**Product**
A benchtop manual ball wire bonder. It welds gold wire from a chip's pads to its package with heat, force and ultrasound.

**Who needs it**
Laboratories, pilot lines and repair shops that bond small, changing lots. An automatic bonder takes too long to set up for them.

**Volume and cost**
- 200 a year.
- A middle-priced instrument: cost matters, but after bond quality.

**Work**
- Gold wire of 18 to 75 µm, on pads down to 0.1 mm.
- Substrates 0.5 mm thick and 10 to 25 mm long, with bonding surfaces up to 5 mm above their underside.
- At least 120 mm of free reach behind the tool at bonding height.

**Positioning**
- Coarse: at least 120 mm side to side.
- Fine: at least 12 mm in both directions, with hand movement reduced at least 5:1.
- The machine itself makes the step between the two bonds, up to 3.5 mm.

**Bonding**
- Force from 20 to 140 gf, set separately for each bond, for up to 150 ms.
- At rest, everything at the tool stands at least 5 mm clear of the device.
- Device heated to 225 °C. The place where the operator grips the holder stays below 60 °C.
- Stereo view of the bond up to 30 times, with light.

**Must fit**
- Bond tool 1.588 mm in diameter, 11.1 mm long.
- 2 inch (50.8 mm) wire spools.
- Mains lead with an IEC 60320 C13 connector.

**Limits**
- 750 mm wide, 850 mm deep and 800 mm high in use, with optics and lights.
- 40 kg.
- 230 V, 350 VA in all. No gas or compressed air.
- Indoor bench, clean room air.

**Safety**
- No finger reaches mains parts.
- A cover that opens without tools leaves neither the head's drive nor any high voltage on.

---

**What the brief comes down to**

Three demands pull against each other. The hand must place wire on a 0.1 mm pad, the tool must land with as little as 0.2 N, and a 225 °C plate sits on the same table that the hand moves. I take the capillary as origin, with the operator in front.

**1. Turning a hand into a 0.1 mm pointer**

A screw table with 0.5 mm pitch needs 24 turns for 12 mm, too slow for every wire. Two motors and a joystick add drives and controls, and take away the feel. I choose a pantograph with links of 126 and 21 mm, so 6:1. The mouse moves 84 mm and the table 14 mm; a 0.1 mm pad becomes 0.6 mm at the hand.

- Six 686 ball bearings carry the joints. Wave washers load them, since play here is lost motion at the work.
- The moving plate rests on three ball raceways. Two crossed miniature rails only guide it. They are joined by 0.3 mm spring strip, so that they don't fight the raceways over height.
- Three brass keepers, set 0.1 mm above the plate, stop it lifting when someone leans on the table.
- A stepper with an M5 x 0.5 screw makes the step between bonds, 4 mm.
- Two fan-shaped shutters close the opening round the mouse's stem.

**2. Landing with 20 gf**

A vertical slide would carry the tool straight, but a preloaded rail can rub with a few tenths of a newton, as much as the smallest force. I hang the tool on a lever 180 mm from its pivot. Two 688 bearings under 30 N rub with about 2 × 30 N × 0.0015 × 6 mm = 0.5 N mm, or 0.3 gf at the tool. The price is a lean of 2.6° at rest, so the horn's bore is inclined and the tool stands upright where it lands.

The motor must not set the force. A cam therefore drives a separate height link, and the lever follows it by its own weight. When the tool lands, the link goes on, a gold-plated contact opens, and the lever is free. The full stroke is 9.1 mm. Landing comes after 8.1 mm, which leaves 1 mm at the tool, or 1 × 92/180 = 0.5 mm at the contact, to part it.

**3. Two forces in one cycle**

Sliding weights can't change between two bonds. The weights leave 15 gf, and a moving coil adds the rest: 9.5 N/A × 0.36 A × 75/180 = 1.43 N, or 145 gf. At 39 Ω that takes 14 V from the 24 V rail and gives 5 W of heat, so the coil is on for 0.2 s at most.

**4. Melting a ball without gas**

A small flame would do it, but gas is ruled out. A bought 2.5 kV module sparks from a wand that a rotary solenoid swings to 0.5 mm below the tip. The wand's arm is PEEK. The spark returns through the wire and an earth lead to the head frame.

**5. A hot plate on a hand-moved table**

A solid aluminium column, 63 mm thick and 96 mm high, would pass 167 W/mK × 0.0031 m² / 0.096 m × 205 K, over 1 kW, into a cold table. Instead four pointed stainless pins, 4 mm thick, hold the plate in a thin shield. Over the 6 mm between plate and shield they pass 4 × 16 W/mK × 12.6 mm² × 205 K / 6 mm = 28 W at most. Four more pins, only 3 mm thick, carry a separate grip ring.

- The plate is stainless, 94 x 14 mm and 0.75 kg. With 125 W it reaches 225 °C in 0.75 × 500 × 205 / 125 = 615 s, plus losses.
- A cut-out beside the heater opens at 280 °C.
- An M42 x 1.5 foot moves the plate 6 mm either way. Lowered fully, it brings a surface 6.8 mm above the plate to bonding height.
- The holder slides on a 236 mm table. Its 93 mm foot stays over the table for 143 mm of coarse travel.

**6. A stiff loop under soft covers**

The head frame and base are A356 sand castings joined by four M8 screws. Tool, lever, frame, base and table close a short loop, and the covers carry none of it. Welded plate would need as much machining and more fitting.

The large covers are vacuum-formed ABS, 3 and 4 mm thick. At 200 a year, injection moulds this large don't pay, and folded steel can't form the arm rests.

Mains parts sit under screwed covers. The two head doors open on low voltage and a closed spark unit. Each door has a two-pole switch that cuts the servo motor and the spark unit's supply.

**How the pieces are made**

- *Castings:* drafted walls, rounded corners, and stock only on faces that are milled.
- *Bonding lever, height link, head bracket:* 6061 aluminium, milled and anodised.
- *Races:* O1 tool steel, hardened and ground on track and spigot.
- *Pantograph links, plates, panels, jaws:* laser-cut. Eyes and threads of the pantograph are finished in a jig, which sets the ratio.
- *Shafts, pins, round holder parts:* mostly turned.
- *Mouse shell, keypad pod, lamp shade:* PA12 powder printing, since no mould is needed.
- *Key caps:* moulded in PP. With 22 alike in each machine, that is 4,400 a year.

**Bought**

Stereo microscope (6.3 to 40 times), focus drive, light source and guides, geared servo, stepper, solenoids, height sensor, dashpot, piezo rings, capillary, spark module, transformer, temperature controller, bearings, rails and belt.

**Order of assembly**

1. Feet, races and balls go on the base, then pantograph, moving plate and keepers. The keepers are set with a 0.1 mm feeler and locked.
2. The step drive and step table follow.
3. The head is built aside: cam shaft, motor, belt, height link, cam, sensor, lever with transducer and wire clamp, coil magnet, dashpot, lifter and wand. It is then bolted down.
4. Transformer, spark supply, relay, boards and mains panel.
5. Deck with shutters and keypad, bezel with panels, work table and mouse.
6. Front cover, rods, spool, lights and microscope.
7. Logic board from below, hood, doors, and last the heated holder.

**Check against the brief**

- *Size:* met, 680 x 742 x 684 mm with the doors shut.
- *Mass:* to be weighed; I expect about 35 kg with the light source.
- *Reach:* met, about 139 mm at chip height, where the doors' lower edge begins.
- *Coarse travel, side to side:* met, 143 mm.
- *Fine travel and reduction:* met, 14 mm and 6:1.
- *0.1 mm pads and the wire range:* to be tested.
- *Step:* met, 4 mm.
- *Force and time:* met by calculation, 15 to 160 gf for 0.2 s.
- *Clearance at rest:* met, 6.1 mm under the wand, the lowest piece.
- *Substrates:* met, 8 to 28 mm long, surfaces up to 6.8 mm high.
- *Heat:* to be tested; the heater and probe suit 250 °C.
- *Cool grip:* not shown yet. I calculate about 57 °C in a 20 °C room, but the 3 K left rest on estimated heat losses; to be measured at 225 °C. With 4 mm pins between shield and grip ring I would expect about 66 °C with the plate at 250 °C, which makes 20 + 46 × 205 / 230 = 61 °C at 225 °C, just too hot. Over the 8 mm gap they would pass 4 × 16 W/mK × 12.6 mm² / 8 mm = 0.10 W/K, and air and radiation pass about 0.09 W/K. The ring gives about 0.19 W/K to the room, so its 41 K would be half of the shield's 82 K. Pins of 3 mm pass only 0.06 W/K, which leaves the ring 82 × 0.15 / 0.34 = 36 K, and up to 1 K more as the shield gets a little warmer. The ring sits less stiffly on them, but 50 N on a single pin bends it with only 50 N × 8 mm / 2.65 mm³ = 151 MPa. I won't release the holder until the ring stays under 60 °C when measured. If it doesn't, it needs a wider gap and longer pins.
- *View:* met, 40 times, lit by a spot projector, two goosenecks and an area lamp.
- *Tool, spool, inlet:* met, with a 1.6 mm bore for the tool, a 48.7 mm seat for the spool's 48.8 mm bore, and a C14 inlet; the light source needs a mains lead of its own.
- *Power:* met, 230 V × 1.1 A = 253 VA, which leaves 97 VA for the 30 W light source. Still open: the machine's 0.5 A fuse carries about its full rating at full load. It must become a larger one, such as 0.63 A time-lag, once that is checked against the transformer's protection and inrush.
- *No gas or air:* met.
- *Clean room:* open; the buyer must name the room's class, and the particles from the belt and the light source's fan must be counted against it.
- *Finger safety:* to be tested with a test finger.
- *Doors:* met for the drive, which either one cuts. Either also cuts the spark unit's supply, but how long the unit then holds its charge must be learnt from its maker; if it outlasts the opening of a door, a bleed resistor must be added.
- *Cost:* not costed; castings, covers and bought parts must be priced before release.

Trade-offs I accept:

- 30 N on the middle of the hood may sink it about 2 mm.

- Four leads to the logic board hang free for over 200 mm, so that the board can slide out.
- The doors are held by magnets only, and their hinge leaves by glue.

design.py (build123d, millimetres) builds the pieces and their assembly, and ends with product, the parts list, where each made piece names the folder of its shop programs. Its other words: bodies: what moves as one, the first standing still; joins: how the copies of a body hold; joints: a tree, each at 0 in the pose drawn; stops: copies that meet at the end of a range; loops: pins that close a linkage; couples: gears, screws, belts and cables; followers: pushed along until they touch; springs: their two ends; cables: drawn only; order: each copy with the way it comes from, and how far; show: about six seconds of the product at work; pushed: stays until it is moved on; yearly: how many are made in a year; spec: the ratings, loads, sizes and flows of such a product; drives: what moves each axis; tools: tool points with their payload; unit: two parts of one bought reducer or screw; harnesses: wires and cables with their ends, holds and runs, cut to length. Part 1 of 9:

FILE: design.py
"""Manual thermosonic ball wire bonder. The capillary stands at x = 0, y = 0; the operator sits at -y."""
import math
from functools import cache

from build123d import *


RIGHT, LEFT, BACK, FRONT, UP, DOWN = (1, 0, 0), (-1, 0, 0), (0, 1, 0), (0, -1, 0), (0, 0, 1), (0, 0, -1)
ADD, CUT, KEEP = Mode.ADD, Mode.SUBTRACT, Mode.INTERSECT


def both(x, *rest):
    return [(-x, *rest), (x, *rest)]


def grid(dx, dy, x=0, y=0):
    return [(x + i * dx / 2, y + j * dy / 2) for i in (-1, 1) for j in (-1, 1)]


def polar(r, *angles):
    return [(r * math.cos(math.radians(a)), r * math.sin(math.radians(a))) for a in angles]


# Standard parts: thread -> head diameter, head height, key
CAP_HEADS = {1.6: (3, 1.6, 1.5), 2: (3.8, 2, 1.5), 2.5: (4.5, 2.5, 2), 3: (5.5, 3, 2.5), 4: (7, 4, 3), 5: (8.5, 5, 4), 6: (10, 6, 5), 8: (13, 8, 6)}
BUTTON_HEADS = {2.5: (4.7, 1.3, 1.5), 3: (5.7, 1.65, 2), 4: (7.6, 2.2, 2.5), 5: (9.5, 2.75, 3)}
NUTS = {2: (4, 1.6), 3: (5.5, 2.4), 4: (7, 3.2), 5: (8, 4.7), 6: (10, 5.2)}
PAN_HEADS = {2.2: (4.2, 1.8), 2.9: (5.5, 2.4)}
PITCHES = {1.6: 0.35, 2: 0.4, 2.5: 0.45, 3: 0.5, 4: 0.7, 5: 0.8, 6: 1, 8: 1.25}
RELIEFS = {0.4: 0.9, 0.5: 0.9, 0.7: 1.1, 0.8: 1.3, 1: 1.5, 1.5: 3}  # pitch -> width of the groove at a thread's end
PILOTS = {2.2: 1.7, 2.9: 2.3}  # thread-forming screw -> its hole in plastics
PRESS, SMALL_PIN, GLUE = 0.02, 2, 0.1  # a dowel pin's hole is reamed this much under size; a spring pin's is drilled to size
BEARING_SEAT = 15.99  # M7, for the 688 bearings
LIGHT_WASHER, WASHER_T = 0.08, 0.5  # strip of the light wave washers; a plain M3 or serrated M4 washer
SMALL_WASHER = (3.2, 6, 0.4)  # serrated, M3

# Base
BASE_Z, FLOOR_Z, TRAY_Z, PLATFORM_Z = 20, 24.5, 50, 62
BASE_WALL, PLATFORM_Y, BASE_REAR = 5, 160, 362
BASE_HALF = [(125, -184, 40), (180, -242, 30), (268, -238, 30), (290, -60, 200), (290, BASE_REAR, 10)]
CAST_DRAFT, CAST_FILLET, RIB_T, TRAY_RIB_X, TRAY_RIB_Y = 1.5, 3, 4, 109, 38
CABLE_WINDOWS, SERVICE_WINDOW, MAINS_WINDOW = [(-85, 184), (110, 190), (5, 272)], (59, 99, 22, 36), (-226, -134, 29, 53)  # cable windows
MAINS_HOLE, MAINS_HOLE_D = (-166, 280), 22  # the mains wires rise through a grommet in it
FEET = both(208, -205) + both(268, 322)
DECK_POSTS, WING_POSTS = both(262, 90) + both(130, 100), both(250, -170)
BOARD_TRAY_X, BOARD_TRAY_Y, BOARD_TRAY_Z, BOARD_ROOM_Z, SHEET = (-116, 235), 166, 4, 42, 1.5
BOARD_TRAY_SCREWS = [(x, y) for x in (BOARD_TRAY_X[0] - 9, BOARD_TRAY_X[1] + 9) for y in (200, 300)]
TRAY_COVER_SCREWS = [(-78, 15), (222, 15)]
BOARD_MOUTH = (-72, 192, 10, 26.5)  # behind the cover, the logic board slides out through it
MAINS_X, MAINS_Y, MAINS_Z, RATING_PLATE = (-236, -123), 353.5, (26, 115), (-226, -129, 80, 113)
MAINS_SCREWS, INLET_AT, FUSES = [(-230, 57), (-129, 57), (-129, 32)], (-203, 41), [(-144, 41), (-166, 41)]
MAINS_COVER, MAINS_COVER_T, MAINS_COVER_SCREWS = (-288, BOARD_TRAY_X[0] - 16.5, 143, BASE_REAR - 2), 1, [(-265, 150), (-145, 150), (-215, 350.5), (-145, 350.5)]

# Deck
DECK_Z, DECK_WALL, DECK_RIM, DECK_REAR = 86, 4, [(-330, 35), (-95, 69, 200), (200, 69)], 157
DECK_BREAK, DECK_SLOPE = -135, 11  # the arm rests fall from here
DECK_PLANS = [(30, (0, -216, 380), [(109, -236, 50), (150, -303, 45), (310, -303, 52), (351, -75, 900), (351, DECK_REAR + 3, 26)]),  # height, bay, right half
              (100, (0, -208, 380), [(115, -229, 50), (156, -296, 45), (290, -296, 42), (331, -68, 900), (331, DECK_REAR, 16)])]
ISLAND_Z, TABLE_HOLE, ISLAND_PLANS = 100, 70, [(44, 143, 141, 157, 92), (104, 83, 81, 97, 32)]  # height, half widths in front and behind, rear, radius
TRAY_PLANS, TRAY_CROWN = [(60, 89, 64, -160, 26), (104, 113, 84, -140, 46)], (8, 300)  # the rear wall bows out so far, at this radius
TRAY_LIP_Y, TRAY_LIP_H, TRAY_LIP_W, TRAY_LIP_R, TRAY_LIP_FLANK = -203, 3, 21, 9, 26
TRAY_LIP_BOW, TRAY_LIP_ARC, TRAY_LIP_DIP = 330, 30, 18  # its ends dip into the deck
WELL_AT, WELL_D, PAD_T, STEM_HOLE = (223, -26), 192, 1.5, 100
KEYPAD_FOOT = Pos(-251, -36, DECK_Z) * Rot(0, 0, 8)
KEYPAD_TOP = Pos(0, 0, 15) * Rot(7.5, 0, 0)
KEYPAD = KEYPAD_FOOT * KEYPAD_TOP
KEYPAD_W, KEYPAD_H, KEYPAD_SCREWS, KEYPAD_POSTS = 82, 120, [(0, -68), (-50, 60), (50, 60)], grid(40, 80)
KEYPAD_PLAN, KEYPAD_WINDOW = [(0, -84, 150), (46, -76, 10), (64, 78, 8), (-64, 78, 8), (-46, -76, 10)], (-39, 39, -58, 58)
KEY_D, KEY_PITCH, KEY_TRAVEL, CURSOR_AT, CURSOR_R = 15, 20, 0.3, (9, 10), 19
KEY_PLAY, KEY_LIFT = 0.5, 0.6  # room round a cap in its hole, and over its flange, for the scatter of switch, standoff, sheet and moulding
KEY_SOCKET = [(2.6, -1), (3.4, -1.4), (3.4, -3), (6, -3), (6.2, -1.5), (7.2, -1)]  # grips the 3.5 stem of a 6 x 6 tactile switch
KEY_COLUMNS = [(k - 1.5) * KEY_PITCH for k in range(4)]
PALE_KEYS = [(x, 49) for x in KEY_COLUMNS] + [(KEY_COLUMNS[0], 30), (KEY_COLUMNS[0], -9)]
BLUE_KEYS = [(x, y) for x in KEY_COLUMNS for y in (-31, -49)] + [CURSOR_AT]
CURSOR_KEYS = [(CURSOR_AT[0] + x, CURSOR_AT[1] + y) for x, y in polar(CURSOR_R, 0, 90, 180, 270)]

# Cabinet
CABINET_X, CABINET_Z, COVER_WALL, BEZEL_LEAN = 318, 206, 3, 9
BEZEL_DRAFT = 2  # of the bezel's sides
BURR, BURR_W = 0.3, 0.5  # scraped off the bezel's trimmed edges inside
BEZEL_SIDE = Pos(CABINET_X, 157) * Rot(0, 0, -BEZEL_DRAFT)
BEZEL_FRONT, BEZEL_REAR, BEZEL_BLOCK = [tuple((BEZEL_SIDE * Pos(*p)).position)[:2] for p in ((0, -47), (0, 140), (-COVER_WALL - 10, -15))]
BEZEL_PLAN = [(-BEZEL_FRONT[0], BEZEL_FRONT[1], 8), (0, 175, 1480), (*BEZEL_FRONT, 8), BEZEL_REAR, (-BEZEL_REAR[0], BEZEL_REAR[1])]
BEZEL_SEAM = [(-330, 155), (0, 222, 1500), (330, 155), (330, 420), (-330, 420)]
DECK_NOTCH = (-CABINET_X, CABINET_X, DECK_REAR - 7, DECK_REAR + 15)
BULKHEAD_T, BULKHEAD_SLOTS = 5, [(-215, -145), (178, 200)]
BEZEL_BLOCKS, PANEL_WINDOW = both(*BEZEL_BLOCK), (-106, 106, -40.5, 40.5)
PANEL_W, PANEL_H, PANEL_STUDS, FILM = 227, 95, grid(130, 88), 0.25
LEFT_PANEL, RIGHT_PANEL = [Pos(s * 185, 147, 147) * Rot(0, 0, -s * 7) * Rot(90 - BEZEL_LEAN, 0, 0) for s in (-1, 1)]
SOCKET_FACE = Pos(0, 148.7, 112) * Rot(90 - BEZEL_LEAN, 0, 0)
SENSOR_SOCKET_X, HEATER_SOCKET, EARTH_SOCKET, PLUG_TAIL = -34, (0, 4), (33, -3), (16, 0, 6)
HEATER_PLUG, EARTH_PLUG = [SOCKET_FACE * Pos(*at, 5.8) * Rot(0, 0, angle) for at, angle in ((HEATER_SOCKET, 30), (EARTH_SOCKET, -20))]
SENSOR_PLUG = SOCKET_FACE * Pos(SENSOR_SOCKET_X, 0, 1.8)
HEATER_PINS = polar(3.5, 0, 90, 180)  # live, neutral and earth
BUSH_D, BUSH_BORE, BUSH_L = 5, 2.1, 7  # grips a lead where it starts to flex
GROMMET_D = 10  # lines the heat shield's holes for the leads
SENSOR_WINDOW = (SENSOR_SOCKET_X - 9.7, SENSOR_SOCKET_X + 9.7, -4.8, 4.7)
SWITCH_AT, CONTROLLER_AT = (-93, 24), (-61, 20)
SWITCH, CONTROLLER = LEFT_PANEL * Pos(*SWITCH_AT, FILM) * Rot(0, 0, 90), RIGHT_PANEL * Pos(*CONTROLLER_AT, FILM)
PANEL_KEYS = [(12 + k * KEY_PITCH, y) for y, n in ((1, 3), (-20, 4)) for k in range(n)]
PANEL_BOARD_AT, PANEL_POSTS, PANEL_LEDS = (42, -10), grid(84, 40), [(72, 8), (72, -3)]
DISPLAY, DISPLAY_W, DISPLAY_HINGE, DISPLAY_SWING, DISPLAY_LUG_X, LCD_SCREWS = LEFT_PANEL * Pos(15, 0, FILM), 122, (37, 9), 28, 57.5, grid(93, 55)
STAY_X, STAY_R, STAY_T, STAY_W, STAY_PIN_L, STAY_SLOT = 55.5, 30, 4, 6, 12, (4, 23.5)
DISPLAY_WASHER = (8, 12)  # the two hold the display with 100 N mm
STAY_ANGLE = DISPLAY_SWING + math.degrees(math.asin((DISPLAY_HINGE[1] + FILM + SHEET + SMALL_PIN / 2) / STAY_R))
STAY_PIN = tuple(Vector(DISPLAY_HINGE) - polar(STAY_R, STAY_ANGLE)[0])[:2]
HOOD_X, HOOD_REAR, HOOD_Z, HOOD_SKIRT = 302, 368, 200, 63
HOOD_FRONT, HOOD_SLOPE, HOOD_GAP = (CABINET_X + 1.5, 138), [(400, HOOD_Z - 1), (-160, CABINET_Z + 10)], 0.8
HOOD_TOP = Pos(0, *HOOD_SLOPE[0]) * Rot(math.degrees(math.atan((HOOD_SLOPE[0][1] - HOOD_SLOPE[1][1]) / (HOOD_SLOPE[0][0] - HOOD_SLOPE[1][0]))), 0, 0)
SILL_X, SILL_Y, SILL_T, SILL_TONGUE = 285, (160, 358), 4, (16, 141)  # the tongue's width and tip
HOOD_LEDGE_X, HOOD_LEDGE_T, HOOD_LEDGE_LAPS = 310, 5, (12, 14)  # under the bezel, and under the hood
HOOD_SEAT = [(40, 190.5), (170, 181.5), (330, 154.5), (330, 230)]  # right half of the ledge's rebate, just under the bezel's edge
HOOD_POSTS, HOOD_SCREW_Z = both(275, 346) + both(115, 346), 186.5
VENT_TOP, VENT_PITCH, VENT_W = 183, 8.2, 3.5
VENTS = [(129, 257, range(2)), (-257, -129, range(2)), (113, 272, range(2, 12)), (-272, -113, range(2, 7)), (-85, 85, range(8, 12))]

# Electrics (a board is its middle, width and depth)
MOTHER_BOARD, INTERFACE_BOARD = ((-105, 262), 90, 130), ((145, 272), 150, 110)
LOGIC_BOARD, DRIVER_BOARD = ((60, 286.5), 260, 150), ((-175, 95), 60, 70)
GUIDE_W, GUIDE_H, GUIDE_FLOOR, GUIDE_SLOT, GUIDE_DEPTH, GUIDE_HOLES = 15, 6.7, 2.5, 2.1, 2.5, [(0, -55), (0, 55)]
GUIDES = [(LOGIC_BOARD[0][0] + x, y) for x, y in both((LOGIC_BOARD[1] + GUIDE_W) / 2 - GUIDE_DEPTH + 0.4, LOGIC_BOARD[0][1])]
GUIDE_SCREWS = [(x + u, y + v) for x, y in GUIDES for u, v in GUIDE_HOLES]
RUNNERS = [(LOGIC_BOARD[0][0] + x, LOGIC_BOARD[0][1]) for x in (-30, 55)]  # in lanes that no pin of the board crosses
TRANSFORMER_AT, TRANSFORMER_HOLES = (-222, 262), grid(70, 64)
SUPPLY_AT, SUPPLY_HOLES = (256, 282), [(0, -27.5), (0, 27.5)]
RELAY_AT, RELAY_HOLES = (252, 188), both(23.8, 0)
EARTH_STUDS, TERMINAL_PITCH = [(-232, 322), (-225, 190), (208, 188), (-92, 340)], 10
PANEL_EARTH, MAINS_EARTH, EARTH_RING_H = (-65, -28), (-215, 95), WASHER_T + NUTS[4][1]
EARTH_POINTS = [*[Pos(*p, PLATFORM_Z) for p in EARTH_STUDS],  # bare metal, a serrated washer, a nut, the ring terminals and a lock nut
                *[panel * Pos(*PANEL_EARTH, -SHEET) * Rot(180, 0, 0) for panel in (LEFT_PANEL, RIGHT_PANEL)], Pos(MAINS_EARTH[0], MAINS_Y, MAINS_EARTH[1]) * Rot(90, 0, 0)]
KEYPAD_SOCKET, PANEL_SOCKET = (0, -20), (0, 0.5)  # under the key boards

# Manipulator
FINE_TRAVEL, MOUSE_RATIO, STEP_RANGE = 14, 6, (-4, 0.25)
TABLE_Y, TABLE_Z, TABLE_D, TABLE_T, TABLE_HOLES = -7, 118, 236, 5, polar(12, 30, 150, 270)
RACES, RACE_Z, RACE_BALLS, BALL_D = [(0, -120)] + both(80, 45), 36, polar(5, 30, 150, 270), 6
RACE_SPIGOT, RACE_FLOOR, RACE_TRACK = 10.03, 4, 30
KEEPERS, KEEPER_WINDOW, KEEPER_GAP, KEEPER_T = [(0, -85)] + both(76, 8), 22, 0.1, 6  # the gap is set with a feeler gauge
PLATE_X = 97
CROSS_Z, X_RAIL_Y, Y_RAIL_Y, STEP_RAIL_X = 28, 12, -20, 34
CROSS_GAP, CROSS_T = 4, 0.3
RAIL_HOLES, CARRIAGE_HOLES = both(20, 0), grid(10, 15)
PLATE_Z, PLATE_T, STEP_Z, STEP_T = 52, 8, 70, 6
RAIL_PAD = [(x, X_RAIL_Y + y, 6) for x, y in ((-36, -9), (36, -9), (36, 9), (-36, 9))]
FINE_STOP, FINE_STOP_Z, STEP_STOP, HOME_SWITCH = (-45, -55), 42, (0, -32), (20, 30.2)
STEP_REAR, STEP_SPRING = 28, (-20, STEP_Z + STEP_T / 2)
HOME_FLAG, HOME_FLAG_T, HOME_FLAG_SCREWS = Pos(HOME_SWITCH[0], STEP_REAR, STEP_Z + STEP_T / 2) * Rot(-90, 0, 0), 1, both(8, 0)
STEPPER_Y, STEPPER_Z, STEPPER_HOLES, MOTOR_PLATE_X, STEP_NUT_Y, STEP_NUT_X, STEP_PITCH = 60, 65, grid(23, 23), 21, 20, 7.5, 0.5
MOUSE_AT, LINK_SPAN, LINK_L, LINK_T, LINK_Z = (220, -40), 165, 126, 5, (32.5, 38.5)
LINK_SHORT, LINK_ANGLE = LINK_L / MOUSE_RATIO, math.degrees(math.acos(LINK_SPAN / 2 / LINK_L))
LINK_OUT, LINK_IN = (Vector(p) for p in polar(1, -LINK_ANGLE, LINK_ANGLE))
ANCHOR = Vector(MOUSE_AT[0] - LINK_SPAN, MOUSE_AT[1])
ELBOW, KNEE = ANCHOR + LINK_OUT * LINK_L, ANCHOR + LINK_OUT * LINK_SHORT
WRIST, TRACER = ELBOW + LINK_IN * LINK_SHORT, KNEE + LINK_IN * LINK_SHORT
LINK_GAP, LINK_EYE, LINK_JOURNAL, LINK_NIP = LINK_Z[1] - LINK_Z[0] - LINK_T, 12.99, 5.99, 0.2  # 686 bearings; a journal is this much short, so that its inner rings are clamped
LINK_PIVOTS = [Pos(p + (0, 0, LINK_Z[level])) for p, level in ((ANCHOR, 0), (KNEE, 1), (ELBOW, 1), (WRIST, 1), (TRACER, 1), (TRACER, 0))]

# Mouse: sizes from the middle of the puck's top
PUCK_D, PUCK_T, PUCK_HUB = 152, 5, 4
SWIVEL, SWIVEL_PIN, STEM_OUTLET = 45, 7.5, -26  # a pin in the link meets a flat on the stem, so that the cable is not wound up
MOUSE = Pos(*MOUSE_AT, DECK_Z + PUCK_T)
STEM = MOUSE * Rot(0, 0, LINK_ANGLE)
MOUSE_REACH, STEM_NECK, STEM_NECK_Z = FINE_TRAVEL * MOUSE_RATIO / 2, 10, (-20, -8)  # the neck passes the shutters
SHUTTER_ARM, SHUTTER_DRAG, SHUTTER_SWING, SHUTTER_T, SHUTTER_EYE = 155, 8.5, 9, 1, 9  # the stem drags it not quite to its stops
SHUTTER_GUIDE_T, SHUTTER_ROOM, SHUTTER_POST_D, SHUTTER_SPIGOT = 1.5, 1.5, 10, 6
SHUTTER_WINDOW, SHUTTER_STOP = MOUSE_REACH + STEM_NECK / 2 + 1, (75, 95)  # half its width; a post at the end of the swing
SHUTTER_POSTS = [(0, SHUTTER_ARM), *both(*SHUTTER_STOP), (SHUTTER_STOP[0], -SHUTTER_STOP[0]), (-SHUTTER_STOP[1], -SHUTTER_STOP[0])]
SHUTTER_HANGERS = polar(SHUTTER_WINDOW + 12, 0, 90, 180, 270)
SHUTTER_FLOORS = [Pos(*MOUSE_AT, DECK_Z - PAD_T - DECK_WALL - SHUTTER_ROOM - k * (SHUTTER_ROOM + SHUTTER_GUIDE_T)) for k in (2, 1, 0)]
SHUTTER_GUIDES = [SHUTTER_FLOORS[0] * Rot(180, 0, 90), *[floor * Pos(0, 0, -SHUTTER_GUIDE_T) for floor in SHUTTER_FLOORS[1:]]]  # the lowest lies face down
SHUTTER_SEATS = [Pos((guide * Pos(*p)).position.X, (guide * Pos(*p)).position.Y, floor.position.Z) for guide, floor in zip(SHUTTER_GUIDES[:2], SHUTTER_FLOORS) for p in SHUTTER_POSTS]
SHUTTER_SEATS += [SHUTTER_FLOORS[2] * Pos(*p) for p in SHUTTER_HANGERS]
SHUTTERS = [floor * Rot(0, 0, angle) * Pos(0, SHUTTER_ARM) for floor, angle in zip(SHUTTER_FLOORS, (90, 0))]
MOUSE_ROWS = [(0, 64, -28, 72, 13, 24), (8, 63, -27, 71, 13, 25), (17, 59, -16, 67, 15, 24), (25, 49, 1, 60, 16, 21), (29, 34, 13, 51, 11, 15), (31, 14, 25, 39, 4, 6)]
MOUSE_WALL, MOUSE_DENT, BUTTON_SEAM, BUTTON_HUB_X = 2.2, 0.08, (4.5, 5), 20
MOUSE_SCREWS, BUTTON_PIN, BUTTON_SWITCHES, SIDE_KEY = [(-20, 22), (0, 54)], (0, 13), both(12, -15), (34, 9)

# Workholder: heights from the table
HOLDER = Pos(0, 0, TABLE_Z)
HOT_H, HOT_D, HOT_T, SHIELD_D, GRIP_D, HOLDER_FOOT_D, HOLDER_THREAD, HOLDER_LIFT = 110, 94, 14, 112, 140, 93, (42, 1.5), 6
PIN_H, PLATE_PINS, GRIP_PINS, CUP_SCREWS, GRIP_RIBS, KNURL = 103, (45, 135, 225, 315), (20, 160, 235, 305), polar(26, 90, 210, 330), 120, 0.15
PIN_D, GRIP_PIN_D, PIN_L, PIN_THREAD, PLATE_PIN_R, HOLDER_CLIP_H = 4, 3, 16, 5, SHIELD_D / 2 + 1.5, 26.5
WORK_CLAMP_PIVOT, WORK_SPRING_Y, BUTTON_PIN_H, WORK_STOP_Y, HEATER_X, PROBE_X = (-60, 104), -73, 103.5, 24, -6, 6
WORK_Z, HOLDER_EARTH, FORK_SCREW_H, PROBE_Y, HEATER_GRUB_Y, CUT_OUT_AT = TABLE_Z + HOT_H, (0, 30.5, 45), 93, 14, 18, (2, -6)
CORD_H, CORD_D, GLAND_Y, PLATE_EARTH = 92, 5.1, GRIP_D / 2 - 0.5, (-22, 8, HOT_H - HOT_T)
SOLE_T, SOLE_RELIEF, THRUST_D, THRUST_H, STOP_T = 4, 0.5, 21, 5, 1.2
DRILL_POINT = 0.3  # height of a 118 degree cone, in diameters

# Head frame and Z drive
FRAME_X, WEB_X, FRAME_FRONT, FRAME_REAR, FRAME_TOP, LEDGE_Z, FRAME_WALL = 44, -38, 72, 384, 505, 216, 5
FRAME_BOLTS, FRAME_EARTH = grid(40, 104, 5, 272), (6, FRAME_FRONT, 421)
FRAME_STUD = Pos(-FRAME_X, 333, 125) * Rot(0, -90, 0)  # earths the frame, and with it the spark generator's case and the gold wire
EARTH_POINTS.insert(len(EARTH_STUDS), FRAME_STUD)
HOOD_SLOT, HOOD_RECESS = (-FRAME_X - 2, FRAME_X + 2, 150, 354), (MAINS_X[0], -116, 50, MAINS_Z[1])
PIVOT_Y, PIVOT_Z, TOOL_STROKE = 180, 240, 9.1
PIVOT = Pos(0, PIVOT_Y, PIVOT_Z)
LEVER_SWING = round(math.degrees(TOOL_STROKE / PIVOT_Y), 1)
LINK_BEARINGS, LEVER_BEARINGS, AXLE_SPACERS, CHEEK_X = (-33, -22), (-15, 10), (-35, -17, 15), 17.5
PRELOAD_GAP = 0.2  # the pivot's inner spacers are this much shorter than its sleeves: the preload takes up 0.1, and they only stop a blow
CHEEK_SCREWS = [(CHEEK_X + 6, 205), (CHEEK_X + 6, 213)]
FOLLOWER_ARM, FOLLOWER_D, CAM_R, CAM_HUB_D, CAM_SWING, CAM_DWELL = 110, 13, 22, 18, 270, 10
CAM_AT, CAM_BEARINGS = (PIVOT_Y + FOLLOWER_D / 2 + CAM_R, PIVOT_Z + FOLLOWER_ARM), (-48, -33)
BELT_SPAN, BELT_ANGLE, PULLEY_TEETH, PULLEY_X = 99.18, 45, (20, 60), -66
SERVO_AT = tuple(c + d for c, d in zip(CAM_AT, *polar(BELT_SPAN, BELT_ANGLE)))
SERVO_HOLES, BELT_TAKE_UP = polar(13, 0, 90, 180, 270), 1  # the motor slides in its wide holes to tension the belt
ARM_Z, CROSS_PIN_Y, COIL_Y, CONTACT_Y, CONTACT_X, CONTACT_TAIL = 22, 48, 75, 92, -25, 13  # from the pivot
REAR_WEIGHT_Y, FRONT_WEIGHT_Y, FRONT_ROD_Z = 142, -31, 44  # from the pivot; they leave 15 gf on the tool where it lands
SPRING_X, SPRING_Z, SPRING_Y = -12, 296, 250
SENSOR_X, SENSOR_Y, SENSOR_Z, STOP_SCREW_Z, SENSOR_SCREWS = -25, 205, 310, 299, [(210, 316), (222, 316)]
DASHPOT_X, POT_SCREW_X = 20, 20.5
YOKE_FOOT, YOKE_SILL, YOKE_PLAY = -11, -6, 0.02  # under the cross pin's axis
DASHPOT_ROD = PIVOT_Z + ARM_Z - LEDGE_Z - 2 - YOKE_PLAY
LIFTER_X, LIFTER_Z, LIFTER_BLOCKS, LIFTER_THROW, LIFTER_D, LIFTER_CAM_D = -62, 277, (110, PIVOT_Y + CONTACT_Y - 17), 3.5, 5.95, 22
LEVER_LIFT, CONTACT_END = 1, LIFTER_X - 6  # the lifter's cam presses the contact pin down 1.5, which raises the tool 2.9 over its reset height
SPARK_AT, SPARK_HOLES, SPARK_SOCKET, SPARK_OUTLET = (328, 345), [(0, -46), (0, 46)], (61, 20, 15), (12, -44, 32)
FRAME_DRAFT, FRAME_STOCK, FRAME_CUTTER, AXLE_HEAD_X = 1.2, 2.5, 20, -52
RIM_STOCK, SEAT_STOCK = 4.5, 2  # on the drafted faces: outside at the parting, inside at the mouth
FLANGE_Y, SOLE_Z, HARNESS_SLOT = FRAME_FRONT + 8 + SEAT_STOCK, PLATFORM_Z + 10 + SEAT_STOCK, (10, 330, 338)
FRAME_WINDOWS = [(225, 321, 100, 185), (100, 165, 305, 410), (140, 235, 425, 475), (285, 362, 232, 282)]
OUTER_BOSSES = [(28, (PIVOT_Y, PIVOT_Z), AXLE_HEAD_X), (28, CAM_AT, CAM_BEARINGS[0])]  # diameter, place on the web, x of the milled face
INNER_BOSSES = [(26, (PIVOT_Y, PIVOT_Z), AXLE_SPACERS[0]), (28, CAM_AT, CAM_BEARINGS[1] + 5), (12, (SPRING_Y, SPRING_Z), -21), (34, SERVO_AT, WEB_X),
                (28, (SENSOR_Y + 11, SENSOR_Z), WEB_X), *[(18, (SPARK_AT[0] + u, SPARK_AT[1] + v), WEB_X) for u, v in SPARK_HOLES]]
FRAME_SEATS = [(-24, (213, 82), (228, 82)), (-24, (316, 82), (332, 82)), (-27, (222, 199), (282, 199)), (10, (170, 226), (240, 226)),  # x of the floor, ends of the cutter's way
               (-27, (90, 402), (90, 413)), (-34.5, (122, 420), (122, 460)), (-9, (270, 486), (310, 486)), (-12, (278, 515), (302, 515)),
               (-5, (394, 224), (394, 234)), (-5, (394, 489), (394, 499))]

# Transducer, clamps and wand
HORN_Z, BARREL_Y, BARREL_D, STACK_Y, PIEZO_D, PIEZO_T, ELECTRODE_T = 246, 60, 14, 101, 12.7, 2.3, 0.3
NODE_FLANGE_D, NODE_FLANGE_W, BARREL_L, BACK_MASS_L = 12, 3, 12, 7
STACK_PITCH, CLAMP_SPRING_L = PIEZO_T + ELECTRODE_T, 11
LEVEL_Y = BARREL_Y + 3  # a screw behind the U bolt trims the barrel's level
TOOL_D, TOOL_L, TOOL_TOP, TOOL_SCREW_Y = 1.588, 11.1, 2, -2.9  # bond tool 1/16 inch
TIP_Z, SUBSTRATE_T, DEVICE_T = HORN_Z + TOOL_TOP - TOOL_L, 0.5, 0.8
BOND_ANGLE = math.degrees((TIP_Z - WORK_Z - DEVICE_T) / PIVOT_Y)  # the lever lands on the chip here, with 1 mm of its stroke left as overtravel
CAM_TOUCHDOWN = math.floor(CAM_DWELL + (CAM_SWING - 2 * CAM_DWELL) * BOND_ANGLE / LEVER_SWING)
TOOL = Pos(0, 0, HORN_Z) * Rot(-BOND_ANGLE, 0, 0)  # leans at reset, and stands upright on the work
CLAMP_Z, CLAMP_PUSH_Y, CLAMP_STUD_Y, JEWEL_DROP, CLAMP_LIFT, CLAMP_ARM_X = PIVOT_Z + ARM_Z, 6, -5, 8.5, 0.3, (1.5, 9)
CLAMP_NOSE, CLAMP_PINCH, CLAMP_SLIT, PLUNGER_THREAD = Pos(0, CLAMP_PUSH_Y) * Rot(25, 0, 0), (-7, 6.5, 7), 0.8, (16.5, 10)
SOLENOID_STROKE = 0.5  # more than either clamp needs, so that the springs rest on the jaws and not on the plungers
DRAG_Z, DRAG_PUSH_Y, DRAG_STUD_Y, DRAG_ROOT_Y, DRAG_BROW, DRAG_SCREWS = 296, 12, 26, 36, 16, [(42, -3), (42, 3)]
WIRE_GUIDE_Z, WIRE_GUIDE_SCREWS, EYELET_D = DRAG_Z + 8, [(-7, -2.5), (-7, 2.5)], 3
BRACKET_SCREWS, PUSHER_Y = [(-17.5, 298), (22, 300)], 25
WAND_AT, WAND_Z, WAND_D, WAND_GAP, WAND_SWING, WAND_HOLES, WAND_LOCK_Y = (27, 45), 250, 1.5, 0.5, 5, both(8, 0), -18.5
CHUCK_Y, CHUCK_D, CHUCK_L, CHUCK_SHANK = -15, 15, 8, (5, 7)
WAND_STOP, WAND_FLAT = (1, 23), 1.5  # from the solenoid's shaft

# Head covers
HEAD_X, HEAD_SEAM, HEAD_STEP = 103, 108, (385, 516)
HEAD_PLAN = [(-HEAD_X, 100, 8), (0, 10, 148), (HEAD_X, 100, 8), (HEAD_X, 392, 7), (0, 398), (-HEAD_X, 392, 7)]
HEAD_SIDE = [(40, 150), (420, 150), (420, HEAD_STEP[1]), (*HEAD_STEP, 0.5), (HEAD_STEP[0] - 1, 530, 5), (40, 520)]
SCOOP_WALL, SCOOP_FLOOR, SCOOP_R = Pos(0, 100, 522) * Rot(55, 0, 0), Pos(0, 58.5, 474) * Rot(30, 0, 0), 225
HEAD_RIM, HEAD_ARCH = [(30, 140), (420, 140), (420, 212), (235, 219), (HEAD_SEAM, 232), (66, 247), (30, 247)], (-41, 41, 160, 380, 36)
HINGE_Y, HINGES_Z, KNUCKLE, DOOR_SWING, CATCH_AT = 400, (229, 494), 6, 187, (135, 494)
LEAF_STEPS, STRIKER_X = (KNUCKLE + 0.05, -KNUCKLE - 0.35), HEAD_X - COVER_WALL - 1
SIDES, SWITCH_ARM, SWITCH_ARM_X, SWITCH_ARM_T, DOOR_SWITCH_TRAVEL = ("left", "right"), 40, 82, 6, 3
SWITCH_ARM_WAY = (0, *polar(1, -55)[0])
DOOR_SWITCHES = [Location(Plane((s * SWITCH_ARM_X, *CATCH_AT), SWITCH_ARM_WAY, (s, 0, 0))) * Pos(SWITCH_ARM, 0) for s in (-1, 1)]
COVER_SCREWS, LAMP_BOSS = both(22, 408), (114, 77, 330)
COVER_R = HEAD_PLAN[1][2]
COVER_CENTRE = HEAD_PLAN[1][1] + COVER_R * math.hypot(HEAD_X, HEAD_PLAN[2][1] - HEAD_PLAN[1][1]) / HEAD_X
BOSS_SCREW = Pos(0, COVER_CENTRE, LAMP_BOSS[2]) * Rot(0, 0, 35) * Pos(0, COVER_WALL - COVER_R) * Rot(-90, 0, 0)

# Optics, spool and lights
ROD_X, ROD_Z, ROD_D, ROD_SEAT = 27, 440, 22, 104
LEFT_ROD_END, ROD_CLAMP_Y, CROSS_ROD_Y, ROD_SLIT = 10, 17, 27, (45, 1.5)
SCOPE_TILT, SCOPE_SWING, TILT_PIN_R, COLUMN_X, COLUMN_T, FOCUS_TRAVEL = 45, 15, 11, -70, 135, 12
TILT_PIN_D, TILT_PIN_ANGLE = 5, -25  # takes the microscope's 3 N m and a hand's 5 N m at 180 MPa
TILT_PIN = Vector(0, CROSS_ROD_Y) + (0, *polar(TILT_PIN_R, TILT_PIN_ANGLE)[0])
TILT_FLAT_X, TILT_FLAT_Y, TILT_FLAT_W, TILT_FORK_W, TILT_FORK_T = -8, CROSS_ROD_Y + 11, 8, 18, 4
FOOT_W, FOOT_NOSE, FOOT_JAWS, FOOT_SCREW_Y, FOOT_SLIT, COLUMN_SEAT = 30, 188, (120, 142), 180, (160, 1.5), 166
SCOPE = Pos(0, 0, WORK_Z) * Rot(SCOPE_TILT, 0, 0)  # z is the optical axis, from the bond site
CROSS_ROD_AT = (SCOPE.inverse() * Pos(0, CROSS_ROD_Y, ROD_Z)).position
COLUMN_SCREWS, CARRIER_SCREWS, ZOOM_AT, FOCUS_AT = [(COLUMN_X, 119), (COLUMN_X, 132)], [(COLUMN_X - 8, 196), (COLUMN_X + 8, 196)], (31, 155), (102, 219)
FOCUS_BRAKE = (COLUMN_X + 30, 110, 210)
CARRIER_BOLTS = [(COLUMN_X - 10, 83), (COLUMN_X + 10, 83)]
EYE_X, EYE_Y, EYE_Z, HEAD_SCREW, RING_SCREW, CARRIER_T, ZOOM_X = 37, -243, 412, (0, -34, 210), (0, -43, 129), 90, 50
EYE_LENS, OBJECTIVE = 37, 112
SPOOL = Pos(0, 44, 523) * Rot(-40, 0, 0)  # z is the spool's axis, from the underside of its base
SPOOL_D, SPOOL_COVER_D, SPOOL_COVER_Z, SPOOL_SEAT_Z, SPOOL_SCREWS = 50.8, 73, 9, 14, both(11.5, 8.5)
TUBE_D, TUBE_WALL, TUBE_BUSH_D = 6, 1, 9.5
TUBE_PROFILE = [(3, -28), (TUBE_D, -15), (TUBE_D, 52)]
TENSIONER_X, TENSIONER_FACE, TENSIONER_BACK, TENSIONER_TIP, TENSIONER_SCREWS = 15, 4.5, 12.5, -66, [(0, -29), (0, -40)]
GLASS_W, GLASS_T, GLASS_Z, TENSION_PAD_Z, TENSION_Y, TENSION_T, TENSION_FREE = 10, 2, (-55, -25), -48, -6, 0.3, 0.8
LIP_R, TENSION_NUT_T, TENSION_PAD_L = 2, 2, 18
EARTH_TAB = SPOOL * Pos(-8.2, TENSIONER_FACE, -40)
SPOOL_WEB_X, SPOOL_SHEET, SPOOL_FOOT_Y, SPOOL_FOOT_Z, SPOOL_BOLT_Z = 14, 2, (8, 26), 9, -5  # heights from the rod's axis
KICKER, KICKER_X, KICKER_SEAT, KICKER_T, KICKER_NOSE, KICKER_SWING = Pos(0, 17, 459.5), 11, -3, 0.8, -90, 10
KICKER_SCREWS, PUSHER_Z, PUSHER_D = both(5.5, -8.5), 415, 1.5
SPOT_CANT, SPOT_Y, SPOT_STUD_Z = 20, -21, -2  # clamp, arm and projector all lean toward the bond site
SPOT, SPOT_CLAMP = [Pos(*at) * Rot(0, SPOT_CANT, 0) for at in ((0, 0, WORK_Z), (ROD_X, SPOT_Y, ROD_Z))]
SPOT_CHEEK, SPOT_ARM_X, SPOT_ARM_T, SPOT_ARM_W, SPOT_ARM_TOP, SPOT_PINCH = 12, 17.5, 11, 22, 20, (-7, 8.5)
SPOT_ARM, SPOT_LUG = SPOT_CLAMP * Pos(SPOT_ARM_X, 0, SPOT_STUD_Z), SPOT * Pos(0, 0, 155)
POST_Y, POST_D, SHELF_Z, SHELF_T, SHELF_X, SHELF_Y, HUB_SCREWS = 290, 20, 571, 3, 88, (170, 420), polar(26, 30, 150, 270)
BOX_X, BOX_Y, BOX_Z, BOX_PORT_Z, BOX_KNOB_X, BOX_SWITCH_X, STRAP_Y = 79, (184, 440), (585, 680), 644, 46, -57, 350
SPLITTER_X, SPLITTER_Y, SPLITTER_Z, SPLITTER_SCREWS = 52, 50, 326, (-7, 7)
TRUNK_X, TRUNK_Z = 20, 44  # the splitter's inlet; the trunk bends at R 40 or more, the spot guide at R 30 or more
TRUNK_PATH = [(-3, 148, 646), (0, 117, 642), (9, 67, 621), (32, -3, 580), (54, -63, 533), (66, -98, 474), (69, -90, 422), (81, -65, 379), (104, -18, 351),
              (100, 18, 358), (72, 43, 370), (TRUNK_X + 6, SPLITTER_Y, SPLITTER_Z + TRUNK_Z)]
SPOT_PATH = [(8, 148, 638), (10, 107, 626), (39, 52, 575), (68, 2, 507), (101, -61, 456), (122, -58, 411), (148, -20, 405), (143, 6, 439), (109, 6, 457)]
RIGHT_ARM_PATH = [(SPLITTER_X + 6, SPLITTER_Y, SPLITTER_Z), (110, 40, 306), (170, 26, 284), (200, -6, 272), (199, -57, 273), (178, -102, 271)]
LEFT_ARM_PATH = [(-SPLITTER_X - 6, SPLITTER_Y, SPLITTER_Z), (-100, 22, 319), (-132, -12, 308), (-158, -34, 294), (-165, -62, 274), (-150, -86, 261), (-135, -99, 255)]
RIGHT_TIP_WAY, LEFT_TIP_WAY = (-38, -18, -12), (30, -20, -9)
LAMP, LAMP_NECK_Z, LAMP_SCREW_Y = Pos(175, 4, 308) * Rot(0, 0, 10) * Rot(0, 46, 0) * Rot(0, 0, 90), 72, 12
NECK_PATH, NECK_BORE = [(LAMP_BOSS[0] + 10, *LAMP_BOSS[1:]), (160, 82, 334), (198, 80, 345), tuple((LAMP * Pos(33, 0, LAMP_NECK_Z)).position)], 5.5


# ---------------------------------------------------------------- features

def on(at, way=UP, x=None):
    """The place at a point whose z axis points the given way."""
    return Location(Plane(origin=tuple(at), x_dir=x, z_dir=tuple(way)))


def spot(frame, *point):
    return tuple((frame * Pos(*point)).position)


def way_of(frame, *way):
    return tuple(Vector(spot(frame, *way)) - frame.position)


def mirrored(half, *middle):
    """A whole outline from its right half, listed from front to rear."""
    return [*middle, *half, *[(-p[0], *p[1:]) for p in reversed(half)]]


def inset(corners, by, closed=True):
    """The corners (u, v, radius) moved to the left of their path; radii stay concentric."""
    points, moved = [Vector(*c[:2]) for c in corners], []
    for k, corner in enumerate(corners):
        before, after = points[k] - points[k - 1], points[(k + 1) % len(points)] - points[k]
        if not closed:
            before, after = (after if k == 0 else before), (before if k == len(points) - 1 else after)
        a, b = (Vector(-v.Y, v.X).normalized() for v in (before, after))
        point = points[k] + (a + b) * (by / (1 + a.dot(b)))
        radius = max(corner[2] - math.copysign(1, before.cross(after).Z) * by, 0) if corner[2:] and corner[2] else 0
        moved.append((point.X, point.Y, radius))
    return moved


def outline(corners, plane=Plane.XY):
    """A sketch through corners (u, v) or (u, v, radius)."""
    with BuildSketch(plane) as sketch:
        with BuildLine():
            Polyline(*[c[:2] for c in corners], close=True)
        make_face()
        for corner in corners:
            if corner[2:] and corner[2]:
                fillet(sketch.vertices().sort_by_distance((*corner[:2], 0))[0], corner[2])
    return sketch.sketch


def prism(corners, axis, start, end, mode=ADD):
    """Extrudes corners along "X" (y, z), "Y" (x, z) or "Z" (x, y)."""
    plane, way = {"X": (Plane.YZ.offset(start), RIGHT), "Y": (Plane.XZ.offset(-start), BACK), "Z": (Plane.XY.offset(start), UP)}[axis]
    return extrude(outline(corners, plane), end - start, dir=way, mode=mode)


def rectangle(u0, u1, v0, v1, r=0):
    return [(u0, v0, r), (u1, v0, r), (u1, v1, r), (u0, v1, r)]


def block(x0, x1, y0, y1, z0, z1, r=0, mode=ADD, frame=Location()):
    """A block between its faces; r rounds the edges along z."""
    plane = Plane(frame * Pos((x0 + x1) / 2, (y0 + y1) / 2, z0))
    with BuildSketch(plane) as sketch:
        RectangleRounded(x1 - x0, y1 - y0, r) if r else Rectangle(x1 - x0, y1 - y0)
    return extrude(sketch.sketch, z1 - z0, dir=plane.z_dir, mode=mode)


def boss(d, spots, way, length, mode=ADD):
    with Locations(*[on(at, way) for at in spots]):
        Cylinder(d / 2, length, align=(Align.CENTER, Align.CENTER, Align.MIN), mode=mode)


def drill(d, spots, way, depth):
    boss(d, spots, way, depth, CUT)


def at_z(points, z):
    return [(x, y, z) for x, y, *_ in points]


def at_y(points, y):
    return [(x, y, z) for x, z in points]


def at_x(points, x):
    return [(x, y, z) for y, z in points]


def turn(profile, bore=0, mode=ADD, frame=Location()):
    """Revolves an outer profile of (diameter, z) or (diameter, z, radius) about z; with bore=None the profile is closed in itself."""
    corners = [(p[0] / 2, *p[1:]) for p in profile]
    if bore is not None:
        corners += [(bore / 2, p[1]) for p in (profile[-1], profile[0]) if p[0] != bore]
    return revolve(outline(corners, Plane(frame * Location(Plane.XZ))), Axis(frame.position, Plane(frame).z_dir), mode=mode)


def steps(start, *lengths):
    """The profile of a stepped shaft: (diameter, z at its end) in turn."""
    ends = [start] + [z for _, z in lengths]
    return [(d, z) for k, (d, _) in enumerate(lengths) for z in ends[k:k + 2]]


def stud(d, tip, shoulder, pitch=None):
    """The profile of a male thread, from its chamfered tip to the relief at its shoulder."""
    pitch, way = pitch or PITCHES[d], math.copysign(1, shoulder - tip)
    root, relief = round(d - 1.4 * pitch, 1), shoulder - way * RELIEFS[pitch]
    return [(root, tip), (d, tip + way * (d - root) / 2), (d, relief), (root, relief), (root, shoulder)]


def cast_pocket(corners, mouth, floor, plane=Plane.XY, draft=CAST_DRAFT):
    """A room that the sand forms: drafted from its mouth, and rounded at its floor."""
    way = plane.z_dir * math.copysign(1, floor - mouth)
    face = outline(corners, plane.offset(mouth)).face()
    with BuildPart() as room:
        extrude(face if face.normal_at().dot(way) > 0 else -face, abs(floor - mouth), taper=draft)
        fillet(room.edges().group_by(Axis((0, 0, 0), way))[-1], CAST_FILLET)
    return room.part


def cast_boss(d, spots, way, high, mode=ADD):
    """Drafted bosses, d across at their tops, flared into the wall that they stand on."""
    root, flare = d + 2 * high * math.tan(math.radians(CAST_DRAFT)), min(2, high - 0.5)
    for at in spots:
        turn([(root + 2 * flare + 2, -1), (root, flare), (d, high)], mode=mode, frame=on(at, way))


def fold(path, t, axis, start, end, radius=None):
    """Sheet of thickness t along its middle line; the inside radius of its bends is t unless given."""
    path = [path[0], *[(*p, (radius or t) + t / 2) for p in path[1:-1]], path[-1]]
    return prism(inset(path, t / 2, False) + inset(path, -t / 2, False)[::-1], axis, start, end)


def hexagon(flats, z0, z1, mode=ADD):
    with BuildSketch(Plane.XY.offset(z0)) as sketch:
        RegularPolygon(flats / 2, 6, major_radius=False)
    return extrude(sketch.sketch, z1 - z0, mode=mode)


def flutes(d, count, width, depth, z0, z1):
    """Vee grooves along a knob or grip."""
    with BuildSketch(Plane.XY.offset(z0)) as sketch:
        with PolarLocations(d / 2, count):
            Polygon((-depth, 0), (depth, -width), (depth, width), align=None)
    return extrude(sketch.sketch, z1 - z0, dir=UP, mode=CUT)


def stack(rows, wall=0, mode=ADD, ruled=False, dent=0):
    """Lofts rounded sections (z, width, y0, y1, radius, and a rear radius if it differs), each made smaller by wall; dent hollows the front by that part of the width."""
    plans = [(z, mirrored([(w / 2, y0, r[0]), (w / 2, y1, r[-1])], *[(0, y0 + dent * w, w / 2)] * bool(dent))) for z, w, y0, y1, *r in rows]
    return loft([outline(inset(plan, wall), Plane.XY.offset(z)).face() for z, plan in plans], ruled=ruled, mode=mode)


def bent_wire(d, points, radius):
    with BuildLine() as path:
        FilletPolyline(*points, radius=radius)
    with BuildSketch(Plane(points[0], z_dir=Vector(points[1]) - Vector(points[0]))) as section:
        Circle(d / 2)
    return sweep(section.sketch, path.wire())

def curve(points, first, last):
    """A smooth line that starts and ends in the given directions."""
    with BuildLine() as path:
        Spline(*points, tangents=[Vector(first).normalized(), Vector(last).normalized()], tangent_scalars=(1, 1))
    return path.wire()


def hose(d, points, first, last, bore=0):
    with BuildSketch(Plane(points[0], z_dir=first)) as section:
        Circle(d / 2)
        if bore:
            Circle(bore / 2, mode=CUT)
    return sweep(section.sketch, curve(points, first, last))


def ribbed_hose(d, points, first, last):
    """A sheath shrunk onto a wound metal tube, whose turns show through."""
    path, side, rings = curve(points, first, last), Vector(UP), []
    count = 2 * round(path.length / (0.4 * d))
    for k in range(count + 1):
        way = path % (k / count)
        side = (side - way * side.dot(way)).normalized()
        rings.append(on(path @ (k / count), way, side) * Face(Wire.make_circle(d * (0.46 if k % 2 else 0.5))))
    return loft(rings, ruled=True)


def board_holes(board):
    (x, y), width, depth = board
    return grid(width - 10, depth - 10, x, y)


# ---------------------------------------------------------------- standard parts

@cache
def make_cap_screw(d, length):
    head, high, key = CAP_HEADS[d]
    with BuildPart() as screw:
        turn([(0.77 * d, -length), (d, 0.12 * d - length), (d, 0), (head, 0), (head, 0.9 * high), (head - 0.2 * high, high)])
        hexagon(key, 0.45 * high, high, CUT)
    return screw.part


@cache
def make_button_screw(d, length):
    head, high, key = BUTTON_HEADS[d]
    with BuildPart() as screw:
        turn([(0.77 * d, -length), (d, 0.12 * d - length), (d, 0), (head, 0), (head, 0.15 * high), (0.9 * head, 0.4 * high), (0.44 * head, high)])
        hexagon(key, 0.4 * high, high, CUT)
    return screw.part


@cache
def make_sunk_screw(d, length):
    with BuildPart() as screw:
        turn([(0.8 * d, -length), (d, 0.1 * d - length), (d, -0.62 * d), (2.24 * d, 0)])
        hexagon(BUTTON_HEADS[d][2], -0.44 * d, 0, CUT)
    return screw.part


@cache
def make_tapping_screw(d, length):
    head, high = PAN_HEADS[d]
    with BuildPart() as screw:
        turn([(0.2 * d, -length), (d, 0.8 * d - length), (d, 0), (head, 0), (head, 0.58 * high), (0.66 * head, high)])
        for angle in (0, 90):
            block(-0.45 * d, 0.45 * d, -0.1 * d, 0.1 * d, 0.46 * high, high, mode=CUT, frame=Rot(0, 0, angle))
    return screw.part


@cache
def make_insert(d, length, outside=None):
    """Brass, set hot into a hole 1 over its thread."""
    with BuildPart() as insert:
        turn(steps(-length, (outside or d + 1, 0)), d)
    return insert.part


@cache
def make_clinch_nut():
    with BuildPart() as nut:
        turn(steps(-0.9, (4.2, 0), (6.3, 1.5)), 3)
    return nut.part


@cache
def make_set_screw(d, length):
    with BuildPart() as screw:
        turn([(0.77 * d, -length), (d, 0.12 * d - length), (d, 0)])
        hexagon(d / 2, -0.5 * d, 0, CUT)
    return screw.part


@cache
def make_nut(d, flats=None, high=None):
    with BuildPart() as nut:
        hexagon(flats or NUTS[d][0], 0, high or NUTS[d][1])
        Hole(d / 2)
    return nut.part


@cache
def make_lock_nut():
    """ISO 10511 M4."""
    flats, high = NUTS[4]
    with BuildPart() as nut:
        hexagon(flats, 0, high)
        turn([(6.5, high - 1), (6.5, high), (5.6, 5)])
        Hole(2)
    return nut.part


@cache
def make_ring(bore, d, length):
    """A washer, spacer, bearing ring, pin, disc or the room of a coil spring."""
    with BuildPart() as ring:
        turn([(d, 0), (d, length)], bore)
    return ring.part


@cache
def make_wave_washer(shaft, d, t=0.15, high=0.5):
    """Three waves, at its working height."""
    wave = (high - t) / 2
    edges = [Edge.make_spline([(*polar(r, a)[0], wave * (1 + math.cos(math.radians(3 * a)))) for a in range(0, 360, 10)], periodic=True) for r in (shaft / 2 + 0.1, d / 2)]
    with BuildPart() as washer:
        extrude(Face.make_surface_from_curves(*edges), t, dir=UP)
    return washer.part


@cache
def make_serrated_washer(bore=4.3, d=8, t=WASHER_T):
    """DIN 6798 A, pressed flat; for M4 unless given."""
    with BuildPart() as washer:
        turn([(d, 0), (d, t)], bore)
        flutes(d, 11, 0.075 * d, 0.1 * d, 0, t)
    return washer.part


@cache
def make_spring_pin(d, length):
    """ISO 8752, as it sits in its hole."""
    wall = d / 5
    with BuildPart() as pin:
        turn([(d - wall, 0), (d, wall), (d, length - wall), (d - wall, length)], d - 2 * wall)
        block(-0.06 * d, 0.06 * d, -d, 0, 0, length, mode=CUT)
    return pin.part


@cache
def make_threaded_rod(d, length):
    with BuildPart() as rod:
        boss(d, [(0, 0, 0)], DOWN, length)
    return rod.part


@cache
def make_ball():
    with BuildPart() as ball:
        Sphere(BALL_D / 2)
    return ball.part


def rail_section(play):
    """Miniature profile rail, size 9."""
    return mirrored([(4.5 + play, -play), (4.5 + play, 2.9), (3.7 + play, 3.8), (3.7 + play, 4.4), (4.5 + play, 5.2), (4.5 + play, 6.5 + play)])


@cache
def make_rail():
    with BuildPart() as rail:
        prism(rail_section(0), "X", -30, 30)
        with Locations(*at_z(RAIL_HOLES + [(0, 0)], 6.5)):
            CounterBoreHole(1.75, 3, 3.5)
    return rail.part


@cache
def make_carriage():
    with BuildPart() as carriage:
        block(-9.45, 9.45, -10, 10, 2, 10)
        block(-14.45, 14.45, -9.7, 9.7, 2, 9.6)
        prism(rail_section(0.15), "X", -15, 15, CUT)
        drill(3, at_z(CARRIAGE_HOLES, 10), DOWN, 3)
    return carriage.part


# ---------------------------------------------------------------- catalogue units

STEPPER_S = 28  # side of the square flange
STEPPER_L = 32  # body length behind the flange's face
STEPPER_P = 23  # pitch of the four screw holes
STEPPER_HOLE = 2.5  # thread of the screw holes
STEPPER_DEEP = 2.5  # depth of the screw hole
STEPPER_PILOT = 22  # centring boss's diameter
STEPPER_PH = 2  # centring boss's height
STEPPER_D = 5  # shaft diameter
STEPPER_SL = 20  # shaft's length from the flange's face
STEPPER_FRONT = 6  # front end cap's thickness
STEPPER_REAR = 8  # rear end cap's thickness
STEPPER_CH = 2.5  # chamfer of the four corners
STEPPER_WIRE = 1  # lead's outer diameter


def stepper_body(top, tall):
    """A length of the body behind the flange."""
    with BuildPart() as body:
        with Locations((0, 0, top - tall / 2)):
            Box(STEPPER_S, STEPPER_S, tall)
        chamfer(body.edges().filter_by(Axis.Z), STEPPER_CH)
    return body.part


def make_stepper_caps():
    with BuildPart() as caps:
        with Locations((0, 0, -STEPPER_FRONT / 2)):
            Box(STEPPER_S, STEPPER_S, STEPPER_FRONT)
        chamfer(caps.edges().filter_by(Axis.Z), STEPPER_CH)
        with Locations((0, 0, STEPPER_PH / 2)):
            Cylinder(STEPPER_PILOT / 2, STEPPER_PH)
        with Locations((0, 0, STEPPER_PH)):
            Hole(STEPPER_D / 2 + 0.1, STEPPER_PH + STEPPER_FRONT - 1)
            CounterBoreHole(STEPPER_D / 2 + 0.1, STEPPER_D * 0.9, 0.6, STEPPER_PH + 1)  # shallow recess in front of the bearing
        with Locations(*[(x, y, 0) for x in (-STEPPER_P / 2, STEPPER_P / 2) for y in (-STEPPER_P / 2, STEPPER_P / 2)]):
            Hole(STEPPER_HOLE / 2, STEPPER_DEEP)
        add(stepper_body(STEPPER_REAR - STEPPER_L, STEPPER_REAR))
        with Locations((0, -STEPPER_S / 2, STEPPER_REAR * 0.6 - STEPPER_L)):
            Box(4 * STEPPER_WIRE + 1.5, 4, STEPPER_WIRE + 1.5, mode=Mode.SUBTRACT)  # where the leads come out
        with Locations(*[(x, y, -STEPPER_L + 0.6) for x in (-STEPPER_P / 2, STEPPER_P / 2) for y in (-STEPPER_P / 2, STEPPER_P / 2)]):
            Cylinder((STEPPER_S - STEPPER_P) / 4, 1.2, mode=Mode.SUBTRACT)  # the case screws' heads lie in these
    return caps.part


def make_stepper_stator():
    return stepper_body(-STEPPER_FRONT, STEPPER_L - STEPPER_FRONT - STEPPER_REAR)


def make_stepper_shaft():
    low = 1.2 - STEPPER_FRONT
    with BuildPart() as shaft:
        with Locations((0, 0, (STEPPER_SL + low) / 2)):
            Cylinder(STEPPER_D / 2, STEPPER_SL - low)
        chamfer(shaft.edges().group_by(Axis.Z)[-1], 0.06 * STEPPER_D)
    return shaft.part


def make_stepper_leads():
    with BuildPart() as leads:  # the first 12 mm of about 300
        with Locations(*[Location((k * STEPPER_WIRE * 1.05, -STEPPER_S / 2 - 5, STEPPER_REAR * 0.6 - STEPPER_L), (90, 0, 0)) for k in (-1.5, -0.5, 0.5, 1.5)]):
            Cylinder(STEPPER_WIRE / 2, 14)
    return leads.part


PSU_L = 78  # length
PSU_W = 51  # width
PSU_H = 28  # height
PSU_HOLES = [[-27.5, 0], [27.5, 0]]  # threaded holes in the base, x and y
PSU_THREAD = 3  # their thread
PSU_SCREW_IN = 2  # how deep a screw may enter the base
PSU_ENDS = 5  # screw terminals
PSU_PITCH = 7.62  # terminals, centre to centre
PSU_STEP = 14  # length of the terminals' end
PSU_VENTS = [6, 4]  # ventilation holes along and across
PSU_VENT_X = -7.0  # middle of the ventilation holes
